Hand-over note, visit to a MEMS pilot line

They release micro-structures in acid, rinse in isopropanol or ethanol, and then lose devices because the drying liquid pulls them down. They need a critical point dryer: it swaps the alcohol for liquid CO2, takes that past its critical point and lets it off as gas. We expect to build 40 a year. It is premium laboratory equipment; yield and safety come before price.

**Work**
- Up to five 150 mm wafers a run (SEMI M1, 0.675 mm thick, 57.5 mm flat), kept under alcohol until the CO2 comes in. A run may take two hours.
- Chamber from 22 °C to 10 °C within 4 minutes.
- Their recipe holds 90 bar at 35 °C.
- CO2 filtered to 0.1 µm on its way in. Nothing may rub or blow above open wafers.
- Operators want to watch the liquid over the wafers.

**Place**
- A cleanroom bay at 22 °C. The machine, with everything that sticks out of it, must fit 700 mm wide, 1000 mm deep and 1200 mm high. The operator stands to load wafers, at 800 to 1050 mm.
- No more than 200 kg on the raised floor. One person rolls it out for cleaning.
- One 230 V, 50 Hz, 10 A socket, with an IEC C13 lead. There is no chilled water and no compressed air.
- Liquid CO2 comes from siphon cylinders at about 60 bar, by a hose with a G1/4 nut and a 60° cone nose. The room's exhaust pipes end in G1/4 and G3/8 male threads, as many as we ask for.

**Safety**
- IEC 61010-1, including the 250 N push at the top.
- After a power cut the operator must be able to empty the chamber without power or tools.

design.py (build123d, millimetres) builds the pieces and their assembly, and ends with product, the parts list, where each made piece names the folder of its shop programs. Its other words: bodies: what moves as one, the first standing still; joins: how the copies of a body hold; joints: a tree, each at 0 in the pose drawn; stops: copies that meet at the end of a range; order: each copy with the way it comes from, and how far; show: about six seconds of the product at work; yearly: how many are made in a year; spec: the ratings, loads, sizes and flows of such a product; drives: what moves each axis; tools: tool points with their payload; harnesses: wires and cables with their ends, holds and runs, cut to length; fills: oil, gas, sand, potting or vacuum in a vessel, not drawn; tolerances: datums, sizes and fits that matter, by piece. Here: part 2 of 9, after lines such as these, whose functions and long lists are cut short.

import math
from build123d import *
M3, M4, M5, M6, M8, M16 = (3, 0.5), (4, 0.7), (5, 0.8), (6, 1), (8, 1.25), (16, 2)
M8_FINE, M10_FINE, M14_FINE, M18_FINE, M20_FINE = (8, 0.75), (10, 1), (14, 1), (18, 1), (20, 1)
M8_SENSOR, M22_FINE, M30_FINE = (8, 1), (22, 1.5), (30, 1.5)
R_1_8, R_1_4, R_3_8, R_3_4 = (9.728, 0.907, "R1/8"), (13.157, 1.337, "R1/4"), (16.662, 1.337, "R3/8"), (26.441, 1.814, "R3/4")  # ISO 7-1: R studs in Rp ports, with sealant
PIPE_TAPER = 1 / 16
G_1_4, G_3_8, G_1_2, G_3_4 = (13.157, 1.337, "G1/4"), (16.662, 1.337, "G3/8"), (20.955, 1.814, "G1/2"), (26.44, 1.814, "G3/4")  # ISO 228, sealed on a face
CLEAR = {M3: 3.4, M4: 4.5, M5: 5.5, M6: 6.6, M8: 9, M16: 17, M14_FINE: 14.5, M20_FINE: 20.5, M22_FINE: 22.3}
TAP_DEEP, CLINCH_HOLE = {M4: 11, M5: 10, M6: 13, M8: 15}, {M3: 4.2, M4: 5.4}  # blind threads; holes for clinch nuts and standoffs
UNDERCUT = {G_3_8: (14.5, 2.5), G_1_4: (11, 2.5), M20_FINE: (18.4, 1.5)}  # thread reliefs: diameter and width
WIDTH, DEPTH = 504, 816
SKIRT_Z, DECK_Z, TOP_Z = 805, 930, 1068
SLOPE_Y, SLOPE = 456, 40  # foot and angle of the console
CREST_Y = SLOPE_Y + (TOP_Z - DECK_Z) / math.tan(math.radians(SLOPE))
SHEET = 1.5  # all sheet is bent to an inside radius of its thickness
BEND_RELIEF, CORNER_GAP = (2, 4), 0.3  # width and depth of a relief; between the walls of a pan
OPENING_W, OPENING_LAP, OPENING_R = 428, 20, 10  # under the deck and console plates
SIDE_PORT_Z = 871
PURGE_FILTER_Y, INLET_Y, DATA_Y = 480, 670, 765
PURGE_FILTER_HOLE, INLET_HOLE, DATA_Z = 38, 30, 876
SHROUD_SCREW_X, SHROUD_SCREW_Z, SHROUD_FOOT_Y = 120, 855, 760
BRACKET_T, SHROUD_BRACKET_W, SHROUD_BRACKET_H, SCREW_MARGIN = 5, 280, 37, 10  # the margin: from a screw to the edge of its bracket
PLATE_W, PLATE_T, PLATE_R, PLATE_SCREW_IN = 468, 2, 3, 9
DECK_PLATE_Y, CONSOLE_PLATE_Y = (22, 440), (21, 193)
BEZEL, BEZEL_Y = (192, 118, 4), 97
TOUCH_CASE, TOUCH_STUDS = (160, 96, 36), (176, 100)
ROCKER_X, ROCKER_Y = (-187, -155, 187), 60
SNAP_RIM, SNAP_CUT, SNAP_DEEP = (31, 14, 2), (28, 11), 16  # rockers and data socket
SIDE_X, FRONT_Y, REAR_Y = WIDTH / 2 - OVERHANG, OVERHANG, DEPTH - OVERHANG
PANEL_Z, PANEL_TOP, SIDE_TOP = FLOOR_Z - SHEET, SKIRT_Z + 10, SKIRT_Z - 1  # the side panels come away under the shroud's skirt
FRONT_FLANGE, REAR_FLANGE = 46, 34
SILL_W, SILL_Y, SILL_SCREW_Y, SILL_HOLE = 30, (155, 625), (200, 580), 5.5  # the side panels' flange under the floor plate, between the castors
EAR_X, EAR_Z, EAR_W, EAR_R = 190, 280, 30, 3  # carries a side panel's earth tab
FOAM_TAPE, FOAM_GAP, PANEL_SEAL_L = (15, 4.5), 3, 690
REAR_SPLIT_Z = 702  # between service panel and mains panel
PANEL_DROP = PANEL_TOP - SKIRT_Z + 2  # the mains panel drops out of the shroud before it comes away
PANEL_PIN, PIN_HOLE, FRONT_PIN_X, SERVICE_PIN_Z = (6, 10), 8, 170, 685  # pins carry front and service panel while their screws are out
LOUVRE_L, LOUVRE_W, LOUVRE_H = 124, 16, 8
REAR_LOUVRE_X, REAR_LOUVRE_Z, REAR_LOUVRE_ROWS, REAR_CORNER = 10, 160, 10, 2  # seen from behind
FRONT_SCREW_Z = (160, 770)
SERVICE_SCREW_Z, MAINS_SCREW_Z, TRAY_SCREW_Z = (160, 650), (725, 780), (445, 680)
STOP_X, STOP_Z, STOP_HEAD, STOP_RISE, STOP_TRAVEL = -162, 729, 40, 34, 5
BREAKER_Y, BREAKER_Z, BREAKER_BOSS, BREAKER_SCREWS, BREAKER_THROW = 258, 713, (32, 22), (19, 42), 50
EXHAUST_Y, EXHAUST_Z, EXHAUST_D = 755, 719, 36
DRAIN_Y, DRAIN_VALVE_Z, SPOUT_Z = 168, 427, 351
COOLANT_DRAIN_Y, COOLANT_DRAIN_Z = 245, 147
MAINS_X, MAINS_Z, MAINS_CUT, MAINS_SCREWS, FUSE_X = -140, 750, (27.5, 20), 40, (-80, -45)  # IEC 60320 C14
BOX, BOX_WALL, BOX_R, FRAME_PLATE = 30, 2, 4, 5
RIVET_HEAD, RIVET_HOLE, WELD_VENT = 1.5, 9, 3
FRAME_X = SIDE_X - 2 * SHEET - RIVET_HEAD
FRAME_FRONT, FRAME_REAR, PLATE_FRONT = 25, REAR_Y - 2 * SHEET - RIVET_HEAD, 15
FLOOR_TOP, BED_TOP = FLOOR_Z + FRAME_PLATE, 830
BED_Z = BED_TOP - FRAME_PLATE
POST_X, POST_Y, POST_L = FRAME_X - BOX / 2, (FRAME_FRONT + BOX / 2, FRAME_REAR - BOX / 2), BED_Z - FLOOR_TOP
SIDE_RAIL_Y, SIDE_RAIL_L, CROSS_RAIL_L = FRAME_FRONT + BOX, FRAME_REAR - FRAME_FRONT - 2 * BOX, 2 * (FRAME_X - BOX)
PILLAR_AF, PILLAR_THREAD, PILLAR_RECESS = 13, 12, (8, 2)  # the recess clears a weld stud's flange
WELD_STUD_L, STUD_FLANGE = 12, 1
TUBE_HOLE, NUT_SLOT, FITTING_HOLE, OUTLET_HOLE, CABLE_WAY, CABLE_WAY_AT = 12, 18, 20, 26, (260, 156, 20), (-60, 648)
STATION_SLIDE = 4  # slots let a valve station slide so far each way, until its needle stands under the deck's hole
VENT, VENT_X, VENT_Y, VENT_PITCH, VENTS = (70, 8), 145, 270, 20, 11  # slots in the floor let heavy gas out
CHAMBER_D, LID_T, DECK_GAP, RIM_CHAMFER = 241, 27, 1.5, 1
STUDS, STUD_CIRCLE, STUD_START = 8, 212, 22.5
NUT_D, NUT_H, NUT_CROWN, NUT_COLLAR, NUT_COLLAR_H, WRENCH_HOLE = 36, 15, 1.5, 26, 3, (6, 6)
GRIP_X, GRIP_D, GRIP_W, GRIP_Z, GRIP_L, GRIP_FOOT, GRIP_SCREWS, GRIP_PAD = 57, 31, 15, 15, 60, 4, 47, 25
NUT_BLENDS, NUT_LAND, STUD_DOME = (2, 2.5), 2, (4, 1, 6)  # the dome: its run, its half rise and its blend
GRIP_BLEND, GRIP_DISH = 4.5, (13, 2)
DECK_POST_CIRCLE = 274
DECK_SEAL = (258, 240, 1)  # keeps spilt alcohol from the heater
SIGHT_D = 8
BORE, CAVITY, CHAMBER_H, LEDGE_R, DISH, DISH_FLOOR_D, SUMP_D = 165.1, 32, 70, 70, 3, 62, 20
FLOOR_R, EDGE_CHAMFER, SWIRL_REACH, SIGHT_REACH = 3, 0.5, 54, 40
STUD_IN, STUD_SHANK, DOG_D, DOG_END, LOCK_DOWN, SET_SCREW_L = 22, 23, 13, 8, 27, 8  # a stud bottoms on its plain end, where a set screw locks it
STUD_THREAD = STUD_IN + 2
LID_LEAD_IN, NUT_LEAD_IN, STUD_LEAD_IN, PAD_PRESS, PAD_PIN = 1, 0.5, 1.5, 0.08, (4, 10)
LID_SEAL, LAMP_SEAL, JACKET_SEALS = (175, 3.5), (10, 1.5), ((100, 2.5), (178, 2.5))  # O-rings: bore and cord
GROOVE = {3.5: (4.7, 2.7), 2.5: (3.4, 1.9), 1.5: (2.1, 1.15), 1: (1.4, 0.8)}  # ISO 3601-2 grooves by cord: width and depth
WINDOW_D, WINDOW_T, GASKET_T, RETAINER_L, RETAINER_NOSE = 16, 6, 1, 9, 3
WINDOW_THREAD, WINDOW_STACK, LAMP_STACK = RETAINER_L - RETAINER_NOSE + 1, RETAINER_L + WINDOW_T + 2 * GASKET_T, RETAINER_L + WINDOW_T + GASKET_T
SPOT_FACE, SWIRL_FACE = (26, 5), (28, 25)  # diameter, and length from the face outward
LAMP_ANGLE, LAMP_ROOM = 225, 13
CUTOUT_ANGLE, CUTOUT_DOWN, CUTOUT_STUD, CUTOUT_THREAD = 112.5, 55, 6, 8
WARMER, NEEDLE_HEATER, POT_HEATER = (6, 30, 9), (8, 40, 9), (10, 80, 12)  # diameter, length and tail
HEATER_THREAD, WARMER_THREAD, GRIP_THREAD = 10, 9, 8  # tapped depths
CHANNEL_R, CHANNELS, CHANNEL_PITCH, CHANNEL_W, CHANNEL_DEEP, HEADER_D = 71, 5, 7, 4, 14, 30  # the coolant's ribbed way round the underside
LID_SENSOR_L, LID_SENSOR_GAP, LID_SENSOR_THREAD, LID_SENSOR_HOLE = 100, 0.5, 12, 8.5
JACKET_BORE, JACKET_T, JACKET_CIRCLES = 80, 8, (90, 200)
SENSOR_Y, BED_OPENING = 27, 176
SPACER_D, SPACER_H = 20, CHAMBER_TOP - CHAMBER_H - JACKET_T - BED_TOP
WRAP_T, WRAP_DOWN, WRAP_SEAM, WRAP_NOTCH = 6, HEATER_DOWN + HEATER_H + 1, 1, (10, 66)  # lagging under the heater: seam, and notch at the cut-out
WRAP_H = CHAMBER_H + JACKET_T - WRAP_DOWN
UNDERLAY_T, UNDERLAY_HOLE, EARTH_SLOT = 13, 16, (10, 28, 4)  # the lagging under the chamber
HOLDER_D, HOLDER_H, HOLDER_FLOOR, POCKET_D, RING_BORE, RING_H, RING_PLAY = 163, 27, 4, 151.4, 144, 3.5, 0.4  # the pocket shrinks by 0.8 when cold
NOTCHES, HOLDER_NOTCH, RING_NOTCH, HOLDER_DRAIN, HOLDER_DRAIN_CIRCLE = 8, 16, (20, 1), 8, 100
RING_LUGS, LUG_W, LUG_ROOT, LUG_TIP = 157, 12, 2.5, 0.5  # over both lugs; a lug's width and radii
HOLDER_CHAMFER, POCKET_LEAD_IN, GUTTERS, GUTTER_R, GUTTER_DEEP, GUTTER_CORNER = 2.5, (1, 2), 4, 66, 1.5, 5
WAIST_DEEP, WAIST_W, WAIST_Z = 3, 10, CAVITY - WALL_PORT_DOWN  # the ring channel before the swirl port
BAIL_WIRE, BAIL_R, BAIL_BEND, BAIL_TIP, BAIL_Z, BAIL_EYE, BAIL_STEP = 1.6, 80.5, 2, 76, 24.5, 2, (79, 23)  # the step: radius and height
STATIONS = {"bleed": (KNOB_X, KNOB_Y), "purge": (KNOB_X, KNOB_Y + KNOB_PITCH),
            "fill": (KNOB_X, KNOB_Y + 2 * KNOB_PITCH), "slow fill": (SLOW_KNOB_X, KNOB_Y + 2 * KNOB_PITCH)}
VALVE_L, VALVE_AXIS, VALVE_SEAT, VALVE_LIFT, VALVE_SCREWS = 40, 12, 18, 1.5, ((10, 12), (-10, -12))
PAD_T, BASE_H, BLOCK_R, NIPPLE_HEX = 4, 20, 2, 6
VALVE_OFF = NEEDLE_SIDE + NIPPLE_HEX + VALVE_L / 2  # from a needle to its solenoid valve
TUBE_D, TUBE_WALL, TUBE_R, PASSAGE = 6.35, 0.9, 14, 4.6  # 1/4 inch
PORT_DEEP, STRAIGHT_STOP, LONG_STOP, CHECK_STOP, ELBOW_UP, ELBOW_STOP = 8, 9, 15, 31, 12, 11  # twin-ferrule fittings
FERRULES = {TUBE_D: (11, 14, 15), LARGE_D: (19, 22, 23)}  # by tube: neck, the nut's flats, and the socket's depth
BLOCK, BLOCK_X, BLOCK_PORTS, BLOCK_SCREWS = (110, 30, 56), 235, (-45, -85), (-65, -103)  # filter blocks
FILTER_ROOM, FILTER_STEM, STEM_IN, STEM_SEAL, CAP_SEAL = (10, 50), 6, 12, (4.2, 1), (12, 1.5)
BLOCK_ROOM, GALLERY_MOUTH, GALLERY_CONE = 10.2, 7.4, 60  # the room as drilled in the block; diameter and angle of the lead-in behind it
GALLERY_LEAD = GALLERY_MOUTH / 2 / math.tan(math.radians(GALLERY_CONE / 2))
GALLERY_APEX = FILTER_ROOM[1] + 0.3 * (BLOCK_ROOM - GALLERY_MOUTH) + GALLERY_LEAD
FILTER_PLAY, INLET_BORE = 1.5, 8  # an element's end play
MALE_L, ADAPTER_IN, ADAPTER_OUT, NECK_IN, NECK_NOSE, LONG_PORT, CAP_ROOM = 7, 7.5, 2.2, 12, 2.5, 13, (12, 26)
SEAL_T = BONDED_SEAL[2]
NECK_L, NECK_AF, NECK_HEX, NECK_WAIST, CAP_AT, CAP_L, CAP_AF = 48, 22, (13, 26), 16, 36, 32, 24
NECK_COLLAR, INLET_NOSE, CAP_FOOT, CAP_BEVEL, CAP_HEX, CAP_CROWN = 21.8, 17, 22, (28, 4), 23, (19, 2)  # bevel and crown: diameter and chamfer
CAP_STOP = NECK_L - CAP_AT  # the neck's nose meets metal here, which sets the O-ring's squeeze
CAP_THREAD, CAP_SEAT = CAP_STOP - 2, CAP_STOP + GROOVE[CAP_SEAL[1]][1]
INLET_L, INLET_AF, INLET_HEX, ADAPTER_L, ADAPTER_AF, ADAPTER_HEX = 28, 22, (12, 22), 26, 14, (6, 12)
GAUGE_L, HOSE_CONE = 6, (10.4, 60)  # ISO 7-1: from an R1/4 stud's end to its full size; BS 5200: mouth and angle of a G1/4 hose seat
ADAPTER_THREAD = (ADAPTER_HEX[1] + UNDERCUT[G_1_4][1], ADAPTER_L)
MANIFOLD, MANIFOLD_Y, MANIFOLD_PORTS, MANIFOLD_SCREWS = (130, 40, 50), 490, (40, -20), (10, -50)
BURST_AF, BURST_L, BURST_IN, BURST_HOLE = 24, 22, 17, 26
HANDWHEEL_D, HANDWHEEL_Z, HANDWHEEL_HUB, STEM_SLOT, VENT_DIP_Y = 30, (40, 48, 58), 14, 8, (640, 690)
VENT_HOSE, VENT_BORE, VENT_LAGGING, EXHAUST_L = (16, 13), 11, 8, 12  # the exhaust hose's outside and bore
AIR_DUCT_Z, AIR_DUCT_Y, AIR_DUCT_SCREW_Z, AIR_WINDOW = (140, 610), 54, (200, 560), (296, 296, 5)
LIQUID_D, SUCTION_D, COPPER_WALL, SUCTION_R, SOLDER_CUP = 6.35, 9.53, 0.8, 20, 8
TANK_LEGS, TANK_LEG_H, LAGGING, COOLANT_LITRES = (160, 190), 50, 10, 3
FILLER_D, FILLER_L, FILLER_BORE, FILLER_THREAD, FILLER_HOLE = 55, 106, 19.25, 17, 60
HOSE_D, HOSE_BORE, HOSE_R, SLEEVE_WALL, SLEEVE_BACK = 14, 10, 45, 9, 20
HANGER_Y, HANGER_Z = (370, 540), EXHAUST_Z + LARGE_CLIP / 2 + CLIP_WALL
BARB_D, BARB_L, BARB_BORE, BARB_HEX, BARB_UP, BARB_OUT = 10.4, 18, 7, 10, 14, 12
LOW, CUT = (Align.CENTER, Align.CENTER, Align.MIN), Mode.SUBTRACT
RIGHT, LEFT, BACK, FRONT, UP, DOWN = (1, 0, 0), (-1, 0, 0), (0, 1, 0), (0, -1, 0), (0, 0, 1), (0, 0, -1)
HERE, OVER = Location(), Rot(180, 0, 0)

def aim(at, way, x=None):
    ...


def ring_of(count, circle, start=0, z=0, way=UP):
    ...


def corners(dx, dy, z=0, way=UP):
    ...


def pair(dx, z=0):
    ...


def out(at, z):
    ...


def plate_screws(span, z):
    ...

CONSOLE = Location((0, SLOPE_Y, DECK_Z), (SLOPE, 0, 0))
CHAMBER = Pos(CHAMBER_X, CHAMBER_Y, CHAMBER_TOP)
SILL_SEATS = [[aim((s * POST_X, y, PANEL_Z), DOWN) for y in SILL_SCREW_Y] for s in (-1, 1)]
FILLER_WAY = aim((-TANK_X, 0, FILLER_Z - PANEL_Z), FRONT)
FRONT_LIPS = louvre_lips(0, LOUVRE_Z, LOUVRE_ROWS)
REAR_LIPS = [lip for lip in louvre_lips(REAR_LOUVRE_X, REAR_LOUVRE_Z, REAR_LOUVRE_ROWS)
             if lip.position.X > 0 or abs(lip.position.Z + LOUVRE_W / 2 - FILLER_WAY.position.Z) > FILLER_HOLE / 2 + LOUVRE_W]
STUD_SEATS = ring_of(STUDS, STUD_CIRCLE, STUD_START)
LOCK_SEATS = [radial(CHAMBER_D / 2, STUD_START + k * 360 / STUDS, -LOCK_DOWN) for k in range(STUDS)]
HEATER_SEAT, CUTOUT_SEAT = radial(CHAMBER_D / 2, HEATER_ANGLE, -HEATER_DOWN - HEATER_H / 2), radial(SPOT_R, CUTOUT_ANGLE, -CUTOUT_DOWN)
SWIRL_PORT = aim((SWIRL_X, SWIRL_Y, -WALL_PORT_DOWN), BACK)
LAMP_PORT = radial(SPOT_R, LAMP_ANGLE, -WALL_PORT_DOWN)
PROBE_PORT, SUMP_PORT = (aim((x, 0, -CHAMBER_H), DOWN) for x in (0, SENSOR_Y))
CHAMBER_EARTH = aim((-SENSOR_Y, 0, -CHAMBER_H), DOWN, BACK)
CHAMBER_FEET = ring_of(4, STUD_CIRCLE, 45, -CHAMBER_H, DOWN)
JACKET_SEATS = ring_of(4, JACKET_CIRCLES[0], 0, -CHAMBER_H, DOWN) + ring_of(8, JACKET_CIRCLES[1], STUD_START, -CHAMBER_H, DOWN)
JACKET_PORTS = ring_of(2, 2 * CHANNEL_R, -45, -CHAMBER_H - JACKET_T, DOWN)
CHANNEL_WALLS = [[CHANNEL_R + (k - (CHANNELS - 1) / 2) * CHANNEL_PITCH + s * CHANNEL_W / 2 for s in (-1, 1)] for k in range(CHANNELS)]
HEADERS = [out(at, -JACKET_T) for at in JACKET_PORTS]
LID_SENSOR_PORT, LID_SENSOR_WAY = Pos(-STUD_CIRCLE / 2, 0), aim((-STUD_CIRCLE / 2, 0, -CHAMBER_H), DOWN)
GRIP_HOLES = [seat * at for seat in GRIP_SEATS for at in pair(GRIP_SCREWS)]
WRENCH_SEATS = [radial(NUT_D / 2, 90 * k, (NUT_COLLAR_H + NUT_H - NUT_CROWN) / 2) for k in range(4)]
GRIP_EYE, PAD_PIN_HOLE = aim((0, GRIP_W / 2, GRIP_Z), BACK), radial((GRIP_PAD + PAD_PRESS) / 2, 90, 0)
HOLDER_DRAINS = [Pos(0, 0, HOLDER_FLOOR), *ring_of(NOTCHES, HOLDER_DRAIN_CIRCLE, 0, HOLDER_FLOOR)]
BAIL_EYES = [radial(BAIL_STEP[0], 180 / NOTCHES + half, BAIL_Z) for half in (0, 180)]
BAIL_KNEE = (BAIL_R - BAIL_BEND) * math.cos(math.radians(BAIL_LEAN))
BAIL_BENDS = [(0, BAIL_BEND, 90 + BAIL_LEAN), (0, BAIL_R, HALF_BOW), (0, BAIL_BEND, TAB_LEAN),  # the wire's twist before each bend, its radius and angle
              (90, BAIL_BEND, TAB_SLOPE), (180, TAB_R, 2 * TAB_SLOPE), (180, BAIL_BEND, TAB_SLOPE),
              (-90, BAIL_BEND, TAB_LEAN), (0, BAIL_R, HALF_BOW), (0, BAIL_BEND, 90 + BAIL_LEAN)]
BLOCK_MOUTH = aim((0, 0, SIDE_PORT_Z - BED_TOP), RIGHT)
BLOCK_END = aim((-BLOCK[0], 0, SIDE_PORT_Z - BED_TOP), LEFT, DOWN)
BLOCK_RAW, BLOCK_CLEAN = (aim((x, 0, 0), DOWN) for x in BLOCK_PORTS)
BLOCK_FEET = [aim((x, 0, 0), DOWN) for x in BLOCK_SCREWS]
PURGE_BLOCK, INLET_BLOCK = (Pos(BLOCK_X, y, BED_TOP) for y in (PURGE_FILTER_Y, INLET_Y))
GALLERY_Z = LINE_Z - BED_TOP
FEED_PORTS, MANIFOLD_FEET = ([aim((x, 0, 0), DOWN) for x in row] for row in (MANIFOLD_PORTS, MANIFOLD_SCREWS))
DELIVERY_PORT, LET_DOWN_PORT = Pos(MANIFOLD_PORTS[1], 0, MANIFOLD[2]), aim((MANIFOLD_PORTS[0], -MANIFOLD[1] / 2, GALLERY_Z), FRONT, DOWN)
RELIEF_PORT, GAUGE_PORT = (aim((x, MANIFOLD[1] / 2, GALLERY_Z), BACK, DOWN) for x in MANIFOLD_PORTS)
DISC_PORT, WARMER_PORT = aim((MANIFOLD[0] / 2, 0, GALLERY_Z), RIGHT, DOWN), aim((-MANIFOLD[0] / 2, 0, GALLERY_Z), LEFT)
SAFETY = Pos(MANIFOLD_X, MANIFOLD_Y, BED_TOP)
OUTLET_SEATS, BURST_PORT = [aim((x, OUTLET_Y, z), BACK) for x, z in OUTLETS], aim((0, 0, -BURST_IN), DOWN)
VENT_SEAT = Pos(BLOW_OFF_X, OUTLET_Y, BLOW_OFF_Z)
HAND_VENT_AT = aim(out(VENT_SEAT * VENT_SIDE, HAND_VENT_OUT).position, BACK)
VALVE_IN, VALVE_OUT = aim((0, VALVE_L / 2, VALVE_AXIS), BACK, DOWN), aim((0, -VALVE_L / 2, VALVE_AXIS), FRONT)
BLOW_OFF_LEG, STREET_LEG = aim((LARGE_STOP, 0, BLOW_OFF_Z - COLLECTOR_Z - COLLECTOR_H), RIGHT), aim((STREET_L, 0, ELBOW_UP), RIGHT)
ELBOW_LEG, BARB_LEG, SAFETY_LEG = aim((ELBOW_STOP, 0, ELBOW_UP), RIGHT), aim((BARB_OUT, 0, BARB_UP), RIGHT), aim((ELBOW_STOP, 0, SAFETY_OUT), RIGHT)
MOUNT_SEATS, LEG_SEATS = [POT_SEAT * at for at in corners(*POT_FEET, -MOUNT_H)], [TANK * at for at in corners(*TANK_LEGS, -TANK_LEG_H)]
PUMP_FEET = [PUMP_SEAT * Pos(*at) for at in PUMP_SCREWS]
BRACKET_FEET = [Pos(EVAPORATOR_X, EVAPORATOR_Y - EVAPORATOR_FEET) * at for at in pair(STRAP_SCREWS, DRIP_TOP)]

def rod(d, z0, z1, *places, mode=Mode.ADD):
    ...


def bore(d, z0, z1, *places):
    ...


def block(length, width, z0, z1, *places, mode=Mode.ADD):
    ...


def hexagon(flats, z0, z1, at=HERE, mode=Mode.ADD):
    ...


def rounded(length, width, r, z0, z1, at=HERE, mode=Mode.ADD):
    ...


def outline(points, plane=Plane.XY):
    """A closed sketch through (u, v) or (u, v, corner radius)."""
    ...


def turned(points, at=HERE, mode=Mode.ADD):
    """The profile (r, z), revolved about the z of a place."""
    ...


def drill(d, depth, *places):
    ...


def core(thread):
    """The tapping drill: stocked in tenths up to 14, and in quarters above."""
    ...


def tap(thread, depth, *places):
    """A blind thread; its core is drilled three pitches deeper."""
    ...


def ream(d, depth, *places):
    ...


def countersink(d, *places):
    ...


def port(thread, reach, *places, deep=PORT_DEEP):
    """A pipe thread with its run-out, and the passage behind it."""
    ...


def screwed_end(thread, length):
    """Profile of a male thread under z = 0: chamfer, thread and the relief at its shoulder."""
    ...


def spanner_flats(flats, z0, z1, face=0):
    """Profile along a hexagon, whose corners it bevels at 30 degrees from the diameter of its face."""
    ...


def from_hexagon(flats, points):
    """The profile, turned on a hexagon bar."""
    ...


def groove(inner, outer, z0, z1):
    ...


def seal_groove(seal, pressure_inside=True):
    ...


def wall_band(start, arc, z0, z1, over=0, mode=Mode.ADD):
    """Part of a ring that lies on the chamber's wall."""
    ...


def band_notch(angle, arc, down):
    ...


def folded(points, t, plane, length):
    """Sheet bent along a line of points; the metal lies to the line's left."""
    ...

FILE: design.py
def pan(length, width, deep, lip=0):
    """Four walls folded up from z = 0; those at the ends of its length may have a lip turned outward."""
    x, y, knuckle = length / 2, width / 2, 2 * SHEET
    wall = [(x, 0), (x, deep - SHEET), (x + lip, deep - SHEET)] if lip else [(x, 0), (x, deep)]
    folded([(-u, v) for u, v in wall[::-1]] + wall, SHEET, Plane.XZ.offset(knuckle - y), width - 2 * knuckle)
    folded([(-y, deep), (-y, 0), (y, 0), (y, deep)], SHEET, Plane.YZ.offset(knuckle - x), length - 2 * knuckle)
    corner = 2 * (SHEET + CORNER_GAP)
    block(SHEET, width - corner, BEND_RELIEF[1], deep - BEND_RELIEF[1] * bool(lip), *pair(length - SHEET))
    block(SHEET, length - corner, BEND_RELIEF[1], deep, *ring_of(2, width - SHEET, 90))


def bent(points, d, wall, radius, short=0):
    """Tube through the corner points, about the first of them; it may stop short of both ends."""
    with BuildPart() as tube:
        with BuildLine() as path:
            way = [Vector(p) - Vector(points[0]) for p in points]
            way[0], way[-1] = way[1].normalized() * short, way[-1] + (way[-2] - way[-1]).normalized() * short
            FilletPolyline(*way, radius=radius) if len(way) > 2 else Line(*way)
        with BuildSketch(Plane(way[0], z_dir=way[1])):
            Circle(d / 2)
            if wall:
                Circle(d / 2 - wall, mode=CUT)
        sweep(path=path.line)
    return tube.part


def ferrule_end(at, d=TUBE_D):
    """Neck and nut of a tube fitting; the tube bottoms at the place."""
    neck, flats, socket = FERRULES[d]
    rod(neck, -5, 2, at)
    hexagon(flats, 2, socket - 2, at)
    rod(neck, socket - 2, socket, at)
    bore(d, 0, socket, at)


def barb(at):
    """A push-on hose tail; the hose stops at the place."""
    r, half = BARB_D / 2, BARB_L / 2
    turned([(0, -5), (HOSE_D / 2, -5), (HOSE_D / 2, 0), (r, 0), (r, 4), (r + 0.3, 4), (r, half), (r, half + 2), (r + 0.3, half + 2), (r - 0.5, BARB_L), (0, BARB_L)], at)


def vent_tail(at):
    """A tail for the cuff of the exhaust hose, which stops at the place; the clamp sits behind its barb."""
    r, stop, ridge = VENT_HOSE[1] / 2, VENT_HOSE[0] / 2, 2 * BARB_L / 3
    turned([(0, -4), (stop, -4), (stop, 0), (r, 0), (r, ridge), (r + 0.5, ridge), (r - 0.4, BARB_L), (0, BARB_L)], at)


def solder_cup(d, neck, at):
    """A copper stub, widened to take a tube of its own size, which bottoms at the place."""
    rod(d, -neck, 0, at)
    rod(d + 2, -2, SOLDER_CUP, at)
    bore(d + 0.1, 0, SOLDER_CUP, at)
    bore(d - 2 * COPPER_WALL, -neck, 0, at)


def window_pocket(at, stack, room=0):
    """Thread, seat and sight hole for a window and its retainer."""
    bore(M20_FINE[0], -room - WINDOW_THREAD, 0, at)
    bore(core(M20_FINE), -room - RETAINER_L, 0, at)
    bore(WINDOW_D + 0.2, -room - stack, 0, at)
    bore(SIGHT_D, -SIGHT_REACH, 0, at)


def louvre_hood():
    with BuildPart() as hood:
        extrude(outline([(0, 0), (LOUVRE_W, 0), (0, LOUVRE_H)], Plane.YZ), LOUVRE_L / 2, both=True)
        foot, ridge = LOUVRE_L / 2, LOUVRE_L / 2 - LOUVRE_H
        extrude(outline([(-foot, 0), (foot, 0), (ridge, LOUVRE_H), (-ridge, LOUVRE_H)], Plane.XZ), LOUVRE_W, both=True, mode=Mode.INTERSECT)
    return hood.part


def louvres(lips):
    hood = louvre_hood()
    with Locations(*lips):
        add(hood)
    with Locations(*[out(at, -SHEET) for at in lips]):
        add(hood, mode=CUT)


def through(d, *spots):
    """Holes through a flat plate, at the x and y of each place."""
    bore(d, -20, 20, *[Pos(at.position.X, at.position.Y) for at in spots])


def slotted(d, *spots):
    """Slots along y through a flat plate, for what slides with a valve station."""
    with BuildSketch() as slots:
        with Locations(*[(at.position.X, at.position.Y) for at in spots]):
            SlotCenterToCenter(2 * STATION_SLIDE, d, rotation=90)
    extrude(slots.sketch, FRAME_PLATE, mode=CUT)


# Frame

MEMBERS = {  # length, and holes as (diameter, distance from the end, wall)
    "Front post": (POST_L, [(RIVET_HOLE, z - FLOOR_TOP, way) for heights, way in ((FRONT_SCREW_Z, RIGHT), (AIR_DUCT_SCREW_Z, LEFT)) for z in heights]),
    "Rear post": (POST_L, [(RIVET_HOLE, z - FLOOR_TOP, BACK) for z in SERVICE_SCREW_Z + MAINS_SCREW_Z]
                  + [(RIVET_HOLE, z - FLOOR_TOP, way) for z in TRAY_SCREW_Z for way in (LEFT, RIGHT)]),  # both walls: one post serves either side
    "Side rail": (SIDE_RAIL_L, [(WELD_VENT, SIDE_RAIL_L / 2, RIGHT)]),
    "Cross rail": (CROSS_RAIL_L, [(WELD_VENT, CROSS_RAIL_L / 2, RIGHT)])}


def box_tube(name):
    length, holes = MEMBERS[name]
    with BuildPart() as tube:
        with BuildSketch():
            RectangleRounded(BOX, BOX, BOX_R)
            RectangleRounded(BOX - 2 * BOX_WALL, BOX - 2 * BOX_WALL, BOX_R - BOX_WALL, mode=CUT)
        extrude(amount=length)
        for d, z, way in holes:
            bore(d, 0, BOX, aim((0, 0, z), way))
    return tube.part


def make_front_post():
    return box_tube("Front post")


def make_rear_post():
    return box_tube("Rear post")


def make_side_rail():
    return box_tube("Side rail")


def make_cross_rail():
    return box_tube("Cross rail")


def frame_plate():
    rounded(2 * FRAME_X, FRAME_REAR - PLATE_FRONT, BOX_R, 0, FRAME_PLATE, Pos(0, (FRAME_REAR + PLATE_FRONT) / 2))


def make_floor_plate():
    with BuildPart() as plate:
        frame_plate()
        through(CLEAR[M8], *MOUNT_SEATS)
        through(M5[0], *PUMP_FEET, *BRACKET_FEET)
        through(M4[0], *sum(SILL_SEATS, []))
        with BuildSketch():
            with Locations(*[(s * VENT_X, VENT_Y + k * VENT_PITCH) for s in (-1, 1) for k in range(VENTS)]):
                SlotOverall(*VENT)
        extrude(amount=FRAME_PLATE, mode=CUT)
    return plate.part


def make_bed_plate():
    with BuildPart() as plate:
        frame_plate()
        through(BED_OPENING, CHAMBER)
        through(CLEAR[M8], *[CHAMBER * at for at in CHAMBER_FEET])
        for x, y in STATIONS.values():
            through(OUTLET_HOLE, Pos(x, y))
            slotted(CLEAR[M4], *[Pos(x + u, y + VALVE_OFF + v) for u, v in VALVE_SCREWS])
            slotted(NUT_SLOT, Pos(x, y + VALVE_OFF) * VALVE_IN * STREET_LEG)
        for seat in (PURGE_BLOCK, INLET_BLOCK):
            through(FITTING_HOLE, seat * BLOCK_RAW, seat * BLOCK_CLEAN, seat * BLOCK_END * STREET_LEG)
            through(CLEAR[M5], *[seat * Pos(x, 0) for x in BLOCK_SCREWS])
        through(FITTING_HOLE, *[SAFETY * at for at in FEED_PORTS], SAFETY * LET_DOWN_PORT * STREET_LEG, CHAMBER * LID_SENSOR_WAY)
        through(TUBE_HOLE, SAFETY * RELIEF_PORT * SAFETY_LEG, SAFETY * DISC_PORT * SAFETY_LEG)
        through(CLEAR[M5], *[SAFETY * Pos(x, 0) for x in MANIFOLD_SCREWS])
        through(M5[0], *[Pos(0, SHROUD_FOOT_Y) * at for at in pair(2 * SHROUD_SCREW_X)])
        rounded(*CABLE_WAY, 0, FRAME_PLATE, Pos(*CABLE_WAY_AT), CUT)
    return plate.part


def pillar(height, thread):
    with BuildPart() as post:
        from_hexagon(PILLAR_AF, [(0, 0), *spanner_flats(PILLAR_AF, 0, height), (0, height)])
        bore(PILLAR_RECESS[0], 0, PILLAR_RECESS[1])
        tap(M6, WELD_STUD_L + 2, OVER)
        tap(thread, PILLAR_THREAD, Pos(0, 0, height))
    return post.part


def make_shroud_pillar():
    return pillar(DECK_Z - SHEET - BED_TOP, M4)


def make_deck_post():
    return pillar(DECK_Z - BED_TOP, M6)


def make_tank_leg():
    return pillar(TANK_LEG_H, M6)


def make_hose_post():
    return pillar(BED_Z - HANGER_Z, M6)


def make_shroud_bracket():
    """About the edge between the bed's top and the shroud's back wall."""
    foot, rise = SHROUD_FOOT_Y - DEPTH + SHEET, SHROUD_SCREW_Z - BED_TOP
    with BuildPart() as bracket:
        folded([(foot - SCREW_MARGIN, 0), (0, 0), (0, SHROUD_BRACKET_H)], BRACKET_T, Plane.YZ.offset(-SHROUD_BRACKET_W / 2), SHROUD_BRACKET_W)
        through(CLEAR[M5], *[Pos(0, foot) * at for at in pair(2 * SHROUD_SCREW_X)])
        bore(M5[0], -BRACKET_T, 0, *[aim((s * SHROUD_SCREW_X, 0, rise), BACK) for s in (-1, 1)])
    return bracket.part


# Skin

def make_front_panel():
    """About the middle of its face's lower edge."""
    half = SIDE_X - SHEET
    with BuildPart() as panel:
        folded([(-half, FRONT_FLANGE), (-half, 0), (half, 0), (half, FRONT_FLANGE)], SHEET, Plane.XY, BED_TOP - PANEL_Z)  # when pushed, its top meets the bed
        bore(CLEAR[M6], -half, half, *[aim((0, POST_Y[0] - FRONT_Y, z - PANEL_Z), RIGHT) for z in FRONT_SCREW_Z])
        bore(CLEAR[M22_FINE], -SHEET, 0, aim((STOP_X, 0, STOP_Z - PANEL_Z), FRONT))  # IEC 60947-5-1
        louvres(FRONT_LIPS)
    return panel.part


def side_panel():
    """The right-hand blank: its face on x = 0, its lower edge on z = 0."""
    back, (relief, rise), sill = REAR_Y - SHEET, BEND_RELIEF, SILL_Y[1] - SILL_Y[0]
    ear = SIDE_X - REAR_FLANGE - EAR_X
    with BuildPart() as panel:
        folded([(0, FRONT_Y + 2 * SHEET), (0, back), (-REAR_FLANGE, back)], SHEET, Plane.XY, SIDE_TOP - PANEL_Z)
        block(2 * SHEET, sill + 2 * relief, 0, rise, Pos(0, sum(SILL_Y) / 2), mode=CUT)
        folded([(-SILL_W, 0), (0, 0), (0, rise)], SHEET, Plane.XZ.offset(-SILL_Y[1]), sill)
        rounded(ear + EAR_W, EAR_W, EAR_R, -SHEET, 0, aim((-REAR_FLANGE - ear / 2, back, EAR_Z - PANEL_Z), BACK))
        through(SILL_HOLE, *[Pos(-SIDE_X, 0) * at for at in SILL_SEATS[1]])
        bore(CLEAR[M6], -SHEET, 0, *[aim((0, POST_Y[0], z - PANEL_Z), RIGHT) for z in FRONT_SCREW_Z])
        bore(CLEAR[M6], -SHEET, 0, *[aim((POST_X - SIDE_X, back, z - PANEL_Z), BACK) for z in SERVICE_SCREW_Z + MAINS_SCREW_Z])
    return panel.part


def make_panel_seal():  # keeps a side panel from drumming
    with BuildPart() as tape:
        block(PANEL_SEAL_L, FOAM_TAPE[0], 0, FOAM_TAPE[1])
    return tape.part


def make_left_panel():
    with BuildPart() as panel:
        mirror(side_panel(), Plane.YZ)
    return panel.part


def make_right_panel():
    def at(y, z):
        return aim((0, y, z - PANEL_Z), RIGHT)

    with BuildPart() as panel:
        add(side_panel())
        block(BREAKER_BOSS[0] + 0.5, BREAKER_BOSS[1] + 0.5, -SHEET, 0, at(BREAKER_Y, BREAKER_Z), mode=CUT)
        bore(CLEAR[M3], -SHEET, 0, *[at(BREAKER_Y, BREAKER_Z) * screw for screw in corners(*BREAKER_SCREWS)])
        bore(CLEAR[M22_FINE], -SHEET, 0, at(EXHAUST_Y, EXHAUST_Z))
        bore(CLEAR[M14_FINE], -SHEET, 0, at(DRAIN_Y, DRAIN_VALVE_Z), at(DRAIN_Y, SPOUT_Z), at(COOLANT_DRAIN_Y, COOLANT_DRAIN_Z))
    return panel.part


def rear_sheet(z0, z1, screws):
    """A flat rear panel, seen from outside like the front one."""
    rounded(2 * (SIDE_X - 2 * SHEET), z1 - z0, REAR_CORNER, -SHEET, 0, aim((0, 0, (z0 + z1) / 2 - PANEL_Z), FRONT))
    bore(CLEAR[M6], -SHEET, 0, *[aim((s * POST_X, 0, z - PANEL_Z), FRONT) for s in (-1, 1) for z in screws])


def make_service_panel():
    with BuildPart() as panel:
        rear_sheet(PANEL_Z, REAR_SPLIT_Z - 1, SERVICE_SCREW_Z)
        bore(PIN_HOLE, -SHEET, 0, *[aim((s * POST_X, 0, SERVICE_PIN_Z - PANEL_Z), FRONT) for s in (-1, 1)])
        bore(FILLER_HOLE, -SHEET, 0, FILLER_WAY)
        louvres(REAR_LIPS)
    return panel.part


def make_mains_panel():
    def before(at):
        return aim((-at.position.X, 0, at.position.Z - PANEL_Z), FRONT)

    inlet = before(Pos(MAINS_X, 0, MAINS_Z))
    with BuildPart() as panel:
        rear_sheet(REAR_SPLIT_Z, PANEL_TOP, MAINS_SCREW_Z)
        rounded(*MAINS_CUT, 1, -SHEET, 0, inlet, CUT)
        bore(CLEAR[M3], -SHEET, 0, *[inlet * at for at in pair(MAINS_SCREWS)])
        bore(CLEAR[M14_FINE], -SHEET, 0, *[before(Pos(x, 0, MAINS_Z)) for x in FUSE_X])
        bore(BURST_HOLE, -SHEET, 0, *map(before, [*OUTLET_SEATS, VENT_SEAT]))
        with BuildSketch(Plane(before(HAND_VENT_AT) * Pos(0, PANEL_DROP / 2))):  # the panel drops past the hand vent's stem
            SlotCenterToCenter(PANEL_DROP, STEM_SLOT, rotation=90)
        extrude(amount=-SHEET, mode=CUT)
    return panel.part


SHROUD_LINE = [(DEPTH, 0), (DEPTH, TOP_Z - SKIRT_Z), (CREST_Y, TOP_Z - SKIRT_Z), (SLOPE_Y, DECK_Z - SKIRT_Z), (0, DECK_Z - SKIRT_Z), (0, 0)]


def make_shroud_top():
    """About the middle of the front skirt's lower edge."""
    deck, console = Pos(0, 0, DECK_Z - SKIRT_Z), Pos(0, 0, -SKIRT_Z) * CONSOLE
    with BuildPart() as top:
        folded(SHROUD_LINE, SHEET, Plane.YZ.offset(SHEET - WIDTH / 2), WIDTH - 2 * SHEET)
        for face, (y0, y1) in ((deck, DECK_PLATE_Y), (console, CONSOLE_PLATE_Y)):
            rounded(OPENING_W, y1 - y0 - 2 * OPENING_LAP, OPENING_R, -SHEET, 0, face * Pos(0, (y0 + y1) / 2), CUT)
        bore(CLEAR[M4], -SHEET, 0, *[deck * at for at in plate_screws(DECK_PLATE_Y, 0)])
        bore(CLINCH_HOLE[M4], -SHEET, 0, *[console * at for at in plate_screws(CONSOLE_PLATE_Y, 0)])
        bore(CLEAR[M5], -SHEET, 0, *[aim((s * SHROUD_SCREW_X, DEPTH, SHROUD_SCREW_Z - SKIRT_Z), BACK) for s in (-1, 1)])
    return top.part


def cheek():
    radii = [(), (2 * SHEET,), (2 * SHEET,), (SHEET,), (2 * SHEET,), ()]  # those of the top's bends
    extrude(outline([p + r for p, r in zip(SHROUD_LINE, radii)]), SHEET, dir=UP)


def make_left_cheek():
    with BuildPart() as side:
        cheek()
    return side.part


def make_right_cheek():
    with BuildPart() as side:
        cheek()
        through(PURGE_FILTER_HOLE, Pos(PURGE_FILTER_Y, SIDE_PORT_Z - SKIRT_Z))
        through(INLET_HOLE, Pos(INLET_Y, SIDE_PORT_Z - SKIRT_Z))
        block(*SNAP_CUT[::-1], 0, SHEET, Pos(DATA_Y, DATA_Z - SKIRT_Z), mode=CUT)
    return side.part


def white_plate(span):
    rounded(PLATE_W, span[1] - span[0], PLATE_R, 0, PLATE_T, Pos(0, sum(span) / 2))
    through(CLEAR[M4], *plate_screws(span, 0))


def make_deck_plate():
    with BuildPart() as plate:
        white_plate(DECK_PLATE_Y)
        through(CHAMBER_D + 2 * DECK_GAP, CHAMBER)
        through(CLEAR[M6], *[CHAMBER * at for at in ring_of(4, DECK_POST_CIRCLE)])
        through(CLEAR[M14_FINE], *[Pos(*at) for at in STATIONS.values()])
    return plate.part


def make_deck_seal():
    return washer(*DECK_SEAL)


def make_console_plate():
    with BuildPart() as plate:
        white_plate(CONSOLE_PLATE_Y)
        rounded(TOUCH_CASE[0] + 1, TOUCH_CASE[1] + 1, 1, 0, PLATE_T, Pos(0, BEZEL_Y), CUT)
        through(CLEAR[M4], *[Pos(0, BEZEL_Y) * at for at in corners(*TOUCH_STUDS)])
        block(*SNAP_CUT[::-1], 0, PLATE_T, *[Pos(x, ROCKER_Y) for x in ROCKER_X], mode=CUT)
    return plate.part


# Chamber

def make_chamber_body():
    r, inner = CHAMBER_D / 2, BORE / 2
    with BuildPart() as body:
        turned([(0, -CHAMBER_H), (r - RIM_CHAMFER, -CHAMBER_H), (r, RIM_CHAMFER - CHAMBER_H), (r, -RIM_CHAMFER), (r - RIM_CHAMFER, 0),
                (inner + EDGE_CHAMFER, 0), (inner, -EDGE_CHAMFER), (inner, -CAVITY, FLOOR_R), (LEDGE_R, -CAVITY), (DISH_FLOOR_D / 2, -CAVITY - DISH), (0, -CAVITY - DISH)])
        seal_groove(LID_SEAL)
        for walls in CHANNEL_WALLS:
            groove(*walls, -CHAMBER_H, CHANNEL_DEEP - CHAMBER_H)
        bore(HEADER_D, -CHANNEL_DEEP, 0, *HEADERS)
        tap(M16, STUD_THREAD, *STUD_SEATS)
        bore(M5[0], (STUD_CIRCLE - CHAMBER_D) / 2, 0, *LOCK_SEATS)
        bore(SWIRL_FACE[0], 0, SWIRL_FACE[1], SWIRL_PORT)  # the inlet meets the wall at a slant and sets the liquid turning
        port(R_1_8, SWIRL_REACH, SWIRL_PORT)
        port(R_1_8, CHAMBER_H - CAVITY, SUMP_PORT)
        bore(SPOT_FACE[0], 0, SPOT_FACE[1], LAMP_PORT, CUTOUT_SEAT)
        window_pocket(LAMP_PORT, LAMP_STACK, LAMP_ROOM)
        bore(LAMP_SEAL[0] + 2 * LAMP_SEAL[1], -LAMP_ROOM - LAMP_STACK - GROOVE[LAMP_SEAL[1]][1], 0, LAMP_PORT)  # the window stops on metal round its O-ring
        port(G_1_4, CHAMBER_H - CAVITY, PROBE_PORT, deep=LONG_PORT - SEAL_T)
        drill(LID_SENSOR_HOLE, CHAMBER_H - LID_SENSOR_THREAD, LID_SENSOR_WAY)
        bore(M8_SENSOR[0], -LID_SENSOR_THREAD, 0, LID_SENSOR_PORT)
        tap(M4, CUTOUT_THREAD, CUTOUT_SEAT)
        tap(M4, TAP_DEEP[M4], CHAMBER_EARTH)
        tap(M5, TAP_DEEP[M5], *JACKET_SEATS)
        tap(M8, TAP_DEEP[M8], *CHAMBER_FEET)
    return body.part

def make_chamber_lagging():  # keeps the cold chamber from sweating
    with BuildPart() as wrap:
        wall_band(0, 360 - WRAP_SEAM, -WRAP_DOWN - WRAP_H, -WRAP_DOWN)
        band_notch(CUTOUT_ANGLE, *WRAP_NOTCH)
    return wrap.part


def make_jacket_lagging():  # stuck over the jacket ring and its screws
    with BuildPart() as ring:
        rod(CHAMBER_D + 2 * WRAP_T, -UNDERLAY_T, 0)
        through(JACKET_BORE, HERE)
        through(SPACER_D, *CHAMBER_FEET, *JACKET_PORTS)
        through(UNDERLAY_HOLE, LID_SENSOR_WAY)
    return ring.part


def make_lagging_bung():  # shuts the room's air out of the jacket ring's bore
    with BuildPart() as bung:
        rod(JACKET_BORE, -UNDERLAY_T, 0)
        through(UNDERLAY_HOLE, PROBE_PORT, SUMP_PORT)
        rounded(*EARTH_SLOT, -UNDERLAY_T, 0, Pos(-SENSOR_Y, (EARTH_SLOT[1] - EARTH_SLOT[0]) / 2), CUT)
    return bung.part


def make_jacket_ring():
    with BuildPart() as ring:
        rod(CHAMBER_D, -JACKET_T, 0)
        through(JACKET_BORE, HERE)
        chamfer(ring.edges().filter_by(GeomType.CIRCLE), EDGE_CHAMFER)
        seal_groove(JACKET_SEALS[0], pressure_inside=False)
        seal_groove(JACKET_SEALS[1])
        through(CLEAR[M5], *JACKET_SEATS)
        through(CLEAR[M8], *CHAMBER_FEET, LID_SENSOR_WAY)
        through(G_1_4[0], *JACKET_PORTS)
    return ring.part


def make_lid():
    with BuildPart() as lid:
        rod(CHAMBER_D, 0, LID_T)
        chamfer(lid.edges().filter_by(GeomType.CIRCLE), RIM_CHAMFER)
        bore(CLEAR[M16], 0, LID_T, *STUD_SEATS)
        countersink(CLEAR[M16] + 2 * LID_LEAD_IN, *[at * OVER for at in STUD_SEATS])  # leads the lid onto the studs
        window_pocket(OVER, WINDOW_STACK)
        tap(M4, GRIP_THREAD, *GRIP_HOLES)
    return lid.part


def make_stud():
    r, top, (inward, rise, blend) = M16[0] / 2, LID_T + NUT_H, STUD_DOME
    foot = [(d / 2, -STUD_THREAD - 3 * M16[1] - 0.3 * (core(M16) - d)) for d in (DOG_END, DOG_D)]  # seats in the cone of the core hole
    with BuildPart() as stud:
        turned([(0, foot[0][1]), *foot, (DOG_D / 2, -STUD_IN), (r, STUD_LEAD_IN - STUD_IN), (r, top - rise), (r - inward, top + rise, blend), (0, top + rise)])
    return stud.part


def make_lid_nut():
    r, collar, inner = NUT_D / 2, NUT_COLLAR / 2, M16[0] / 2
    with BuildPart() as nut:
        turned([(inner, NUT_LEAD_IN), (inner + NUT_LEAD_IN, 0), (collar, 0), (collar, NUT_COLLAR_H), (r, NUT_COLLAR_H, NUT_BLENDS[0]),
                (r, NUT_H - NUT_CROWN, NUT_BLENDS[1]), (inner + NUT_LAND, NUT_H), (inner + NUT_LEAD_IN, NUT_H), (inner, NUT_H - NUT_LEAD_IN)])
        drill(*WRENCH_HOLE, *WRENCH_SEATS)
    return nut.part


def make_lid_grip():
    with BuildPart() as grip:
        with BuildSketch(Plane.XZ) as side:
            Rectangle(GRIP_L, GRIP_FOOT, align=(Align.CENTER, Align.MIN))
            with Locations((0, GRIP_Z)):
                Circle(GRIP_D / 2)
            Rectangle(GRIP_L, GRIP_D, align=(Align.CENTER, Align.MAX), mode=CUT)
            fillet([v for v in side.vertices() if math.isclose(v.Y, GRIP_FOOT) and abs(v.X) < GRIP_D / 2], GRIP_BLEND)
        extrude(amount=GRIP_W / 2, both=True)
        bore(GRIP_PAD, -GRIP_W, 0, GRIP_EYE)
        bore(CLEAR[M4], 0, GRIP_FOOT, *pair(GRIP_SCREWS))
        bore(PAD_PIN[0], 0, GRIP_Z)
    return grip.part


def make_grip_pad():
    """Pressed through the grip and pinned from below; dished on both sides for finger and thumb."""
    r, half = (GRIP_PAD + PAD_PRESS) / 2, GRIP_W / 2 + 1
    side = [(r, half - 1), (r - 0.5, half), (GRIP_PAD / 2 - 2, half), (GRIP_DISH[0] / 2, half - GRIP_DISH[1]), (0, half - GRIP_DISH[1])]
    with BuildPart() as pad:
        turned([(u, -z) for u, z in side[::-1]] + side)
        drill(PAD_PIN[0], PAD_PIN[1] - 1, PAD_PIN_HOLE)
    return pad.part


def washer(d, hole, t):
    with BuildPart() as ring:
        rod(d, 0, t)
        bore(hole, 0, t)
    return ring.part


def make_window_retainer():
    r, nose, shoulder = M20_FINE[0] / 2, WINDOW_D / 2 - 0.1, RETAINER_NOSE - RETAINER_L
    with BuildPart() as retainer:
        turned([(0, -RETAINER_L), (nose - 0.3, -RETAINER_L), (nose, 0.3 - RETAINER_L), (nose, shoulder), (r - 0.8, shoulder), (r, shoulder + 0.8),
                (r, -0.8), (r - 0.8, 0), (0, 0)])
        hexagon(SIGHT_D, -RETAINER_L, 0, mode=CUT)  # sight hole and key socket
    return retainer.part


def make_window_gasket():
    return washer(WINDOW_D, SIGHT_D, GASKET_T)


def make_window_cushion():  # carries the lamp window against the pressure without creeping
    return washer(WINDOW_D, SIGHT_D, GASKET_T)


def make_chamber_spacer():
    return washer(SPACER_D, CLEAR[M8], SPACER_H)


def make_wafer_holder():
    r, pocket = HOLDER_D / 2, POCKET_D / 2  # wafer pocket 150
    (neck, ledge), (flare, lead) = BAIL_STEP, POCKET_LEAD_IN
    with BuildPart() as holder:
        turned([(0, 0), (r - HOLDER_CHAMFER, 0), (r, HOLDER_CHAMFER), (r, ledge), (neck, ledge), (neck, HOLDER_H),
                (pocket + flare, HOLDER_H), (pocket, HOLDER_H - lead), (pocket, HOLDER_FLOOR), (0, HOLDER_FLOOR)])
        groove(r - WAIST_DEEP, r, WAIST_Z - WAIST_W / 2, WAIST_Z + WAIST_W / 2)  # however the holder lies, the port stays open to all its slots
        for at in ring_of(GUTTERS, HOLDER_D):  # the alcohol round the holder runs under it to the sump
            rounded(2 * (r - GUTTER_R), HOLDER_NOTCH, GUTTER_CORNER, 0, GUTTER_DEEP, at, CUT)
        bore(BAIL_EYE, pocket - neck - 1, 0, *BAIL_EYES)
        block(HOLDER_NOTCH, HOLDER_NOTCH, HOLDER_FLOOR, HOLDER_H, *ring_of(NOTCHES, POCKET_D), mode=CUT)  # the CO2's way in, and room for tweezers
        through(HOLDER_DRAIN, *HOLDER_DRAINS)
    return holder.part


def make_holder_bail():
    """Sprung into the holder's eyes, about the middle between them. Folded down, it lies outside the wafers, and its finger tab stands above the rim."""
    with BuildPart() as bail:
        with BuildLine() as path:
            at = Pos(BAIL_KNEE, 0)
            Line((BAIL_TIP, 0), at.position)
            for twist, r, angle in BAIL_BENDS:
                start, middle, at = (at * Rot(twist, 0, 0) * Pos(0, r) * Rot(0, 0, share * angle) * Pos(0, -r) for share in (0, 0.5, 1))
                ThreePointArc(start.position, middle.position, at.position)
            Line(at.position, (-BAIL_TIP, 0))
        with BuildSketch(Plane.YZ.offset(BAIL_TIP)):
            Circle(BAIL_WIRE / 2)
        sweep(path=path.line)
    return bail.part


def spacer_outline():
    with BuildSketch() as shape:
        Circle((POCKET_D - RING_PLAY) / 2)
        RectangleRounded(RING_LUGS, LUG_W, LUG_TIP)
        fillet(shape.vertices().sort_by_distance((0, 0, 0))[:4], LUG_ROOT)
    return shape.sketch


def make_spacer_ring():
    """Alike on both faces. Its lugs go into any two of the holder's slots, so that its notches always meet them."""
    with BuildPart() as ring:
        extrude(spacer_outline(), RING_H)
        through(RING_BORE, HERE)
        for z in (0, RING_H - RING_NOTCH[1]):
            block(RING_LUGS - RING_BORE + 2, RING_NOTCH[0], z, z + RING_NOTCH[1], *ring_of(NOTCHES, RING_BORE), mode=CUT)  # the CO2's way between the wafers
    return ring.part


# CO2 circuit

def make_filter_block():
    rise = SIDE_PORT_Z - BED_TOP
    with BuildPart() as body:
        rounded(*BLOCK[:2], BLOCK_R, 0, BLOCK[2], Pos(-BLOCK[0] / 2, 0))
        tap(G_3_8, LONG_PORT, BLOCK_MOUTH)
        drill(BLOCK_ROOM, FILTER_ROOM[1], BLOCK_MOUTH)
        turned([(0, 0), (GALLERY_MOUTH / 2, GALLERY_LEAD), (0, GALLERY_LEAD)], out(BLOCK_MOUTH, -GALLERY_APEX), CUT)  # eases the element's O-ring into the gallery
        tap(R_1_8, PORT_DEEP, BLOCK_END)
        bore(FILTER_STEM, FILTER_ROOM[1] - BLOCK[0], 0, BLOCK_END)  # reamed: the element's O-ring seals in it
        port(R_1_8, rise, BLOCK_RAW, BLOCK_CLEAN)
        tap(M5, TAP_DEEP[M5], *BLOCK_FEET)
    return body.part


def make_filter_neck():
    r, nose, waist, thread_end = M18_FINE[0] / 2, core(M18_FINE) / 2 - 0.2, NECK_WAIST / 2, NECK_L - NECK_NOSE
    with BuildPart() as neck:
        from_hexagon(NECK_AF, [(0, -NECK_IN), *screwed_end(G_3_8, NECK_IN), (NECK_COLLAR / 2, 0), *spanner_flats(NECK_AF, *NECK_HEX, NECK_COLLAR),
                               (waist, NECK_HEX[1]), (waist, CAP_AT), (r, CAP_AT), (r, thread_end), (nose, thread_end + r - nose), (nose, NECK_L), (0, NECK_L)])
        bore(FILTER_ROOM[0], -NECK_IN, NECK_L)
    return neck.part


def make_filter_cap():
    (across, bevel), (crown, edge) = CAP_BEVEL, CAP_CROWN
    with BuildPart() as cap:
        from_hexagon(CAP_AF, [(0, 0), (CAP_FOOT / 2, 0), (across / 2, bevel), (across / 2, CAP_HEX), (crown / 2, CAP_HEX + bevel),
                              (crown / 2, CAP_L - edge), (crown / 2 - edge, CAP_L), (0, CAP_L)])
        bore(M18_FINE[0], 0, CAP_THREAD)
        bore(core(M18_FINE), 0, CAP_STOP)
        bore(CAP_SEAL[0] + 2 * CAP_SEAL[1], 0, CAP_SEAT)
        bore(CAP_ROOM[0], 0, CAP_ROOM[1])
    return cap.part


def make_inlet_nipple():
    with BuildPart() as nipple:
        from_hexagon(INLET_AF, [(0, -NECK_IN), *screwed_end(G_3_8, NECK_IN), (NECK_COLLAR / 2, 0), *spanner_flats(INLET_AF, *INLET_HEX, NECK_COLLAR),
                                (INLET_NOSE / 2, INLET_HEX[1]), (INLET_NOSE / 2, INLET_L - EDGE_CHAMFER), (INLET_NOSE / 2 - EDGE_CHAMFER, INLET_L), (0, INLET_L)])
        tap(R_1_4, LONG_PORT - SEAL_T, Pos(0, 0, INLET_L))
        bore(INLET_BORE, -NECK_IN, INLET_L)
    return nipple.part


def adapter_taper(z):
    """Radius of the R1/4 stud, from the mouth of its port."""
    return (R_1_4[0] + (z + ADAPTER_IN - GAUGE_L) * PIPE_TAPER) / 2


def make_hose_adapter():
    r, neck, (start, end) = G_1_4[0] / 2, UNDERCUT[G_1_4][0] / 2, ADAPTER_THREAD
    taper, (mouth, angle) = [(adapter_taper(z), z) for z in (1 - ADAPTER_IN, ADAPTER_OUT)], HOSE_CONE
    with BuildPart() as adapter:
        from_hexagon(ADAPTER_AF, [(0, -ADAPTER_IN), (neck, -ADAPTER_IN), *taper, (neck, ADAPTER_OUT), (neck, ADAPTER_HEX[0]), *spanner_flats(ADAPTER_AF, *ADAPTER_HEX),
                                  (neck, ADAPTER_HEX[1]), (neck, start), (r, start), (r, end - 0.8), (r - 0.8, end), (0, end)])
        bore(PASSAGE, -ADAPTER_IN, ADAPTER_L)
        turned([(0, end), (mouth / 2, end), (0, end - mouth / 2 / math.tan(math.radians(angle / 2)))], mode=CUT)  # BS 5200 G1/4: the seat for the hose's nose
    return adapter.part


def heater_hole(heater, thread, deep, *places):
    tap(thread, deep, *places)
    ream(heater[0], heater[1] + 1, *places)


def make_safety_manifold():
    with BuildPart() as body:
        with BuildSketch(Plane.XZ):
            RectangleRounded(MANIFOLD[0], MANIFOLD[2], BLOCK_R, align=(Align.CENTER, Align.MIN))
        extrude(amount=MANIFOLD[1] / 2, both=True)
        tap(R_1_4, LONG_PORT, DISC_PORT)
        drill(8, MANIFOLD[0] / 2 - MANIFOLD_PORTS[1] + 3, DISC_PORT)
        port(R_1_8, GALLERY_Z, *FEED_PORTS)
        port(R_1_8, MANIFOLD[2] - GALLERY_Z, DELIVERY_PORT)
        port(R_1_8, MANIFOLD[1] / 2, LET_DOWN_PORT)
        port(R_1_4, MANIFOLD[1] / 2, RELIEF_PORT, deep=LONG_PORT)  # two turns to spare, to aim the outlet
        port(G_1_4, MANIFOLD[1] / 2, GAUGE_PORT, deep=LONG_PORT - SEAL_T)
        heater_hole(WARMER, M10_FINE, WARMER_THREAD, WARMER_PORT)
        tap(M5, TAP_DEEP[M5], *MANIFOLD_FEET)
    return body.part


def make_burst_outlet():
    """Takes a pipe to the room's exhaust, so that neither relief valve nor rupture disc depends on collector and exhaust hose."""
    with BuildPart() as outlet:
        from_hexagon(BURST_AF, [(0, -BURST_IN), *screwed_end(M20_FINE, BURST_IN), *spanner_flats(BURST_AF, 0, BURST_L), (0, BURST_L)])
        port(G_1_4, BURST_L, Pos(0, 0, BURST_L), deep=LONG_PORT - SEAL_T)  # ISO 228 G1/4
        port(R_1_8, BURST_L, BURST_PORT)
    return outlet.part
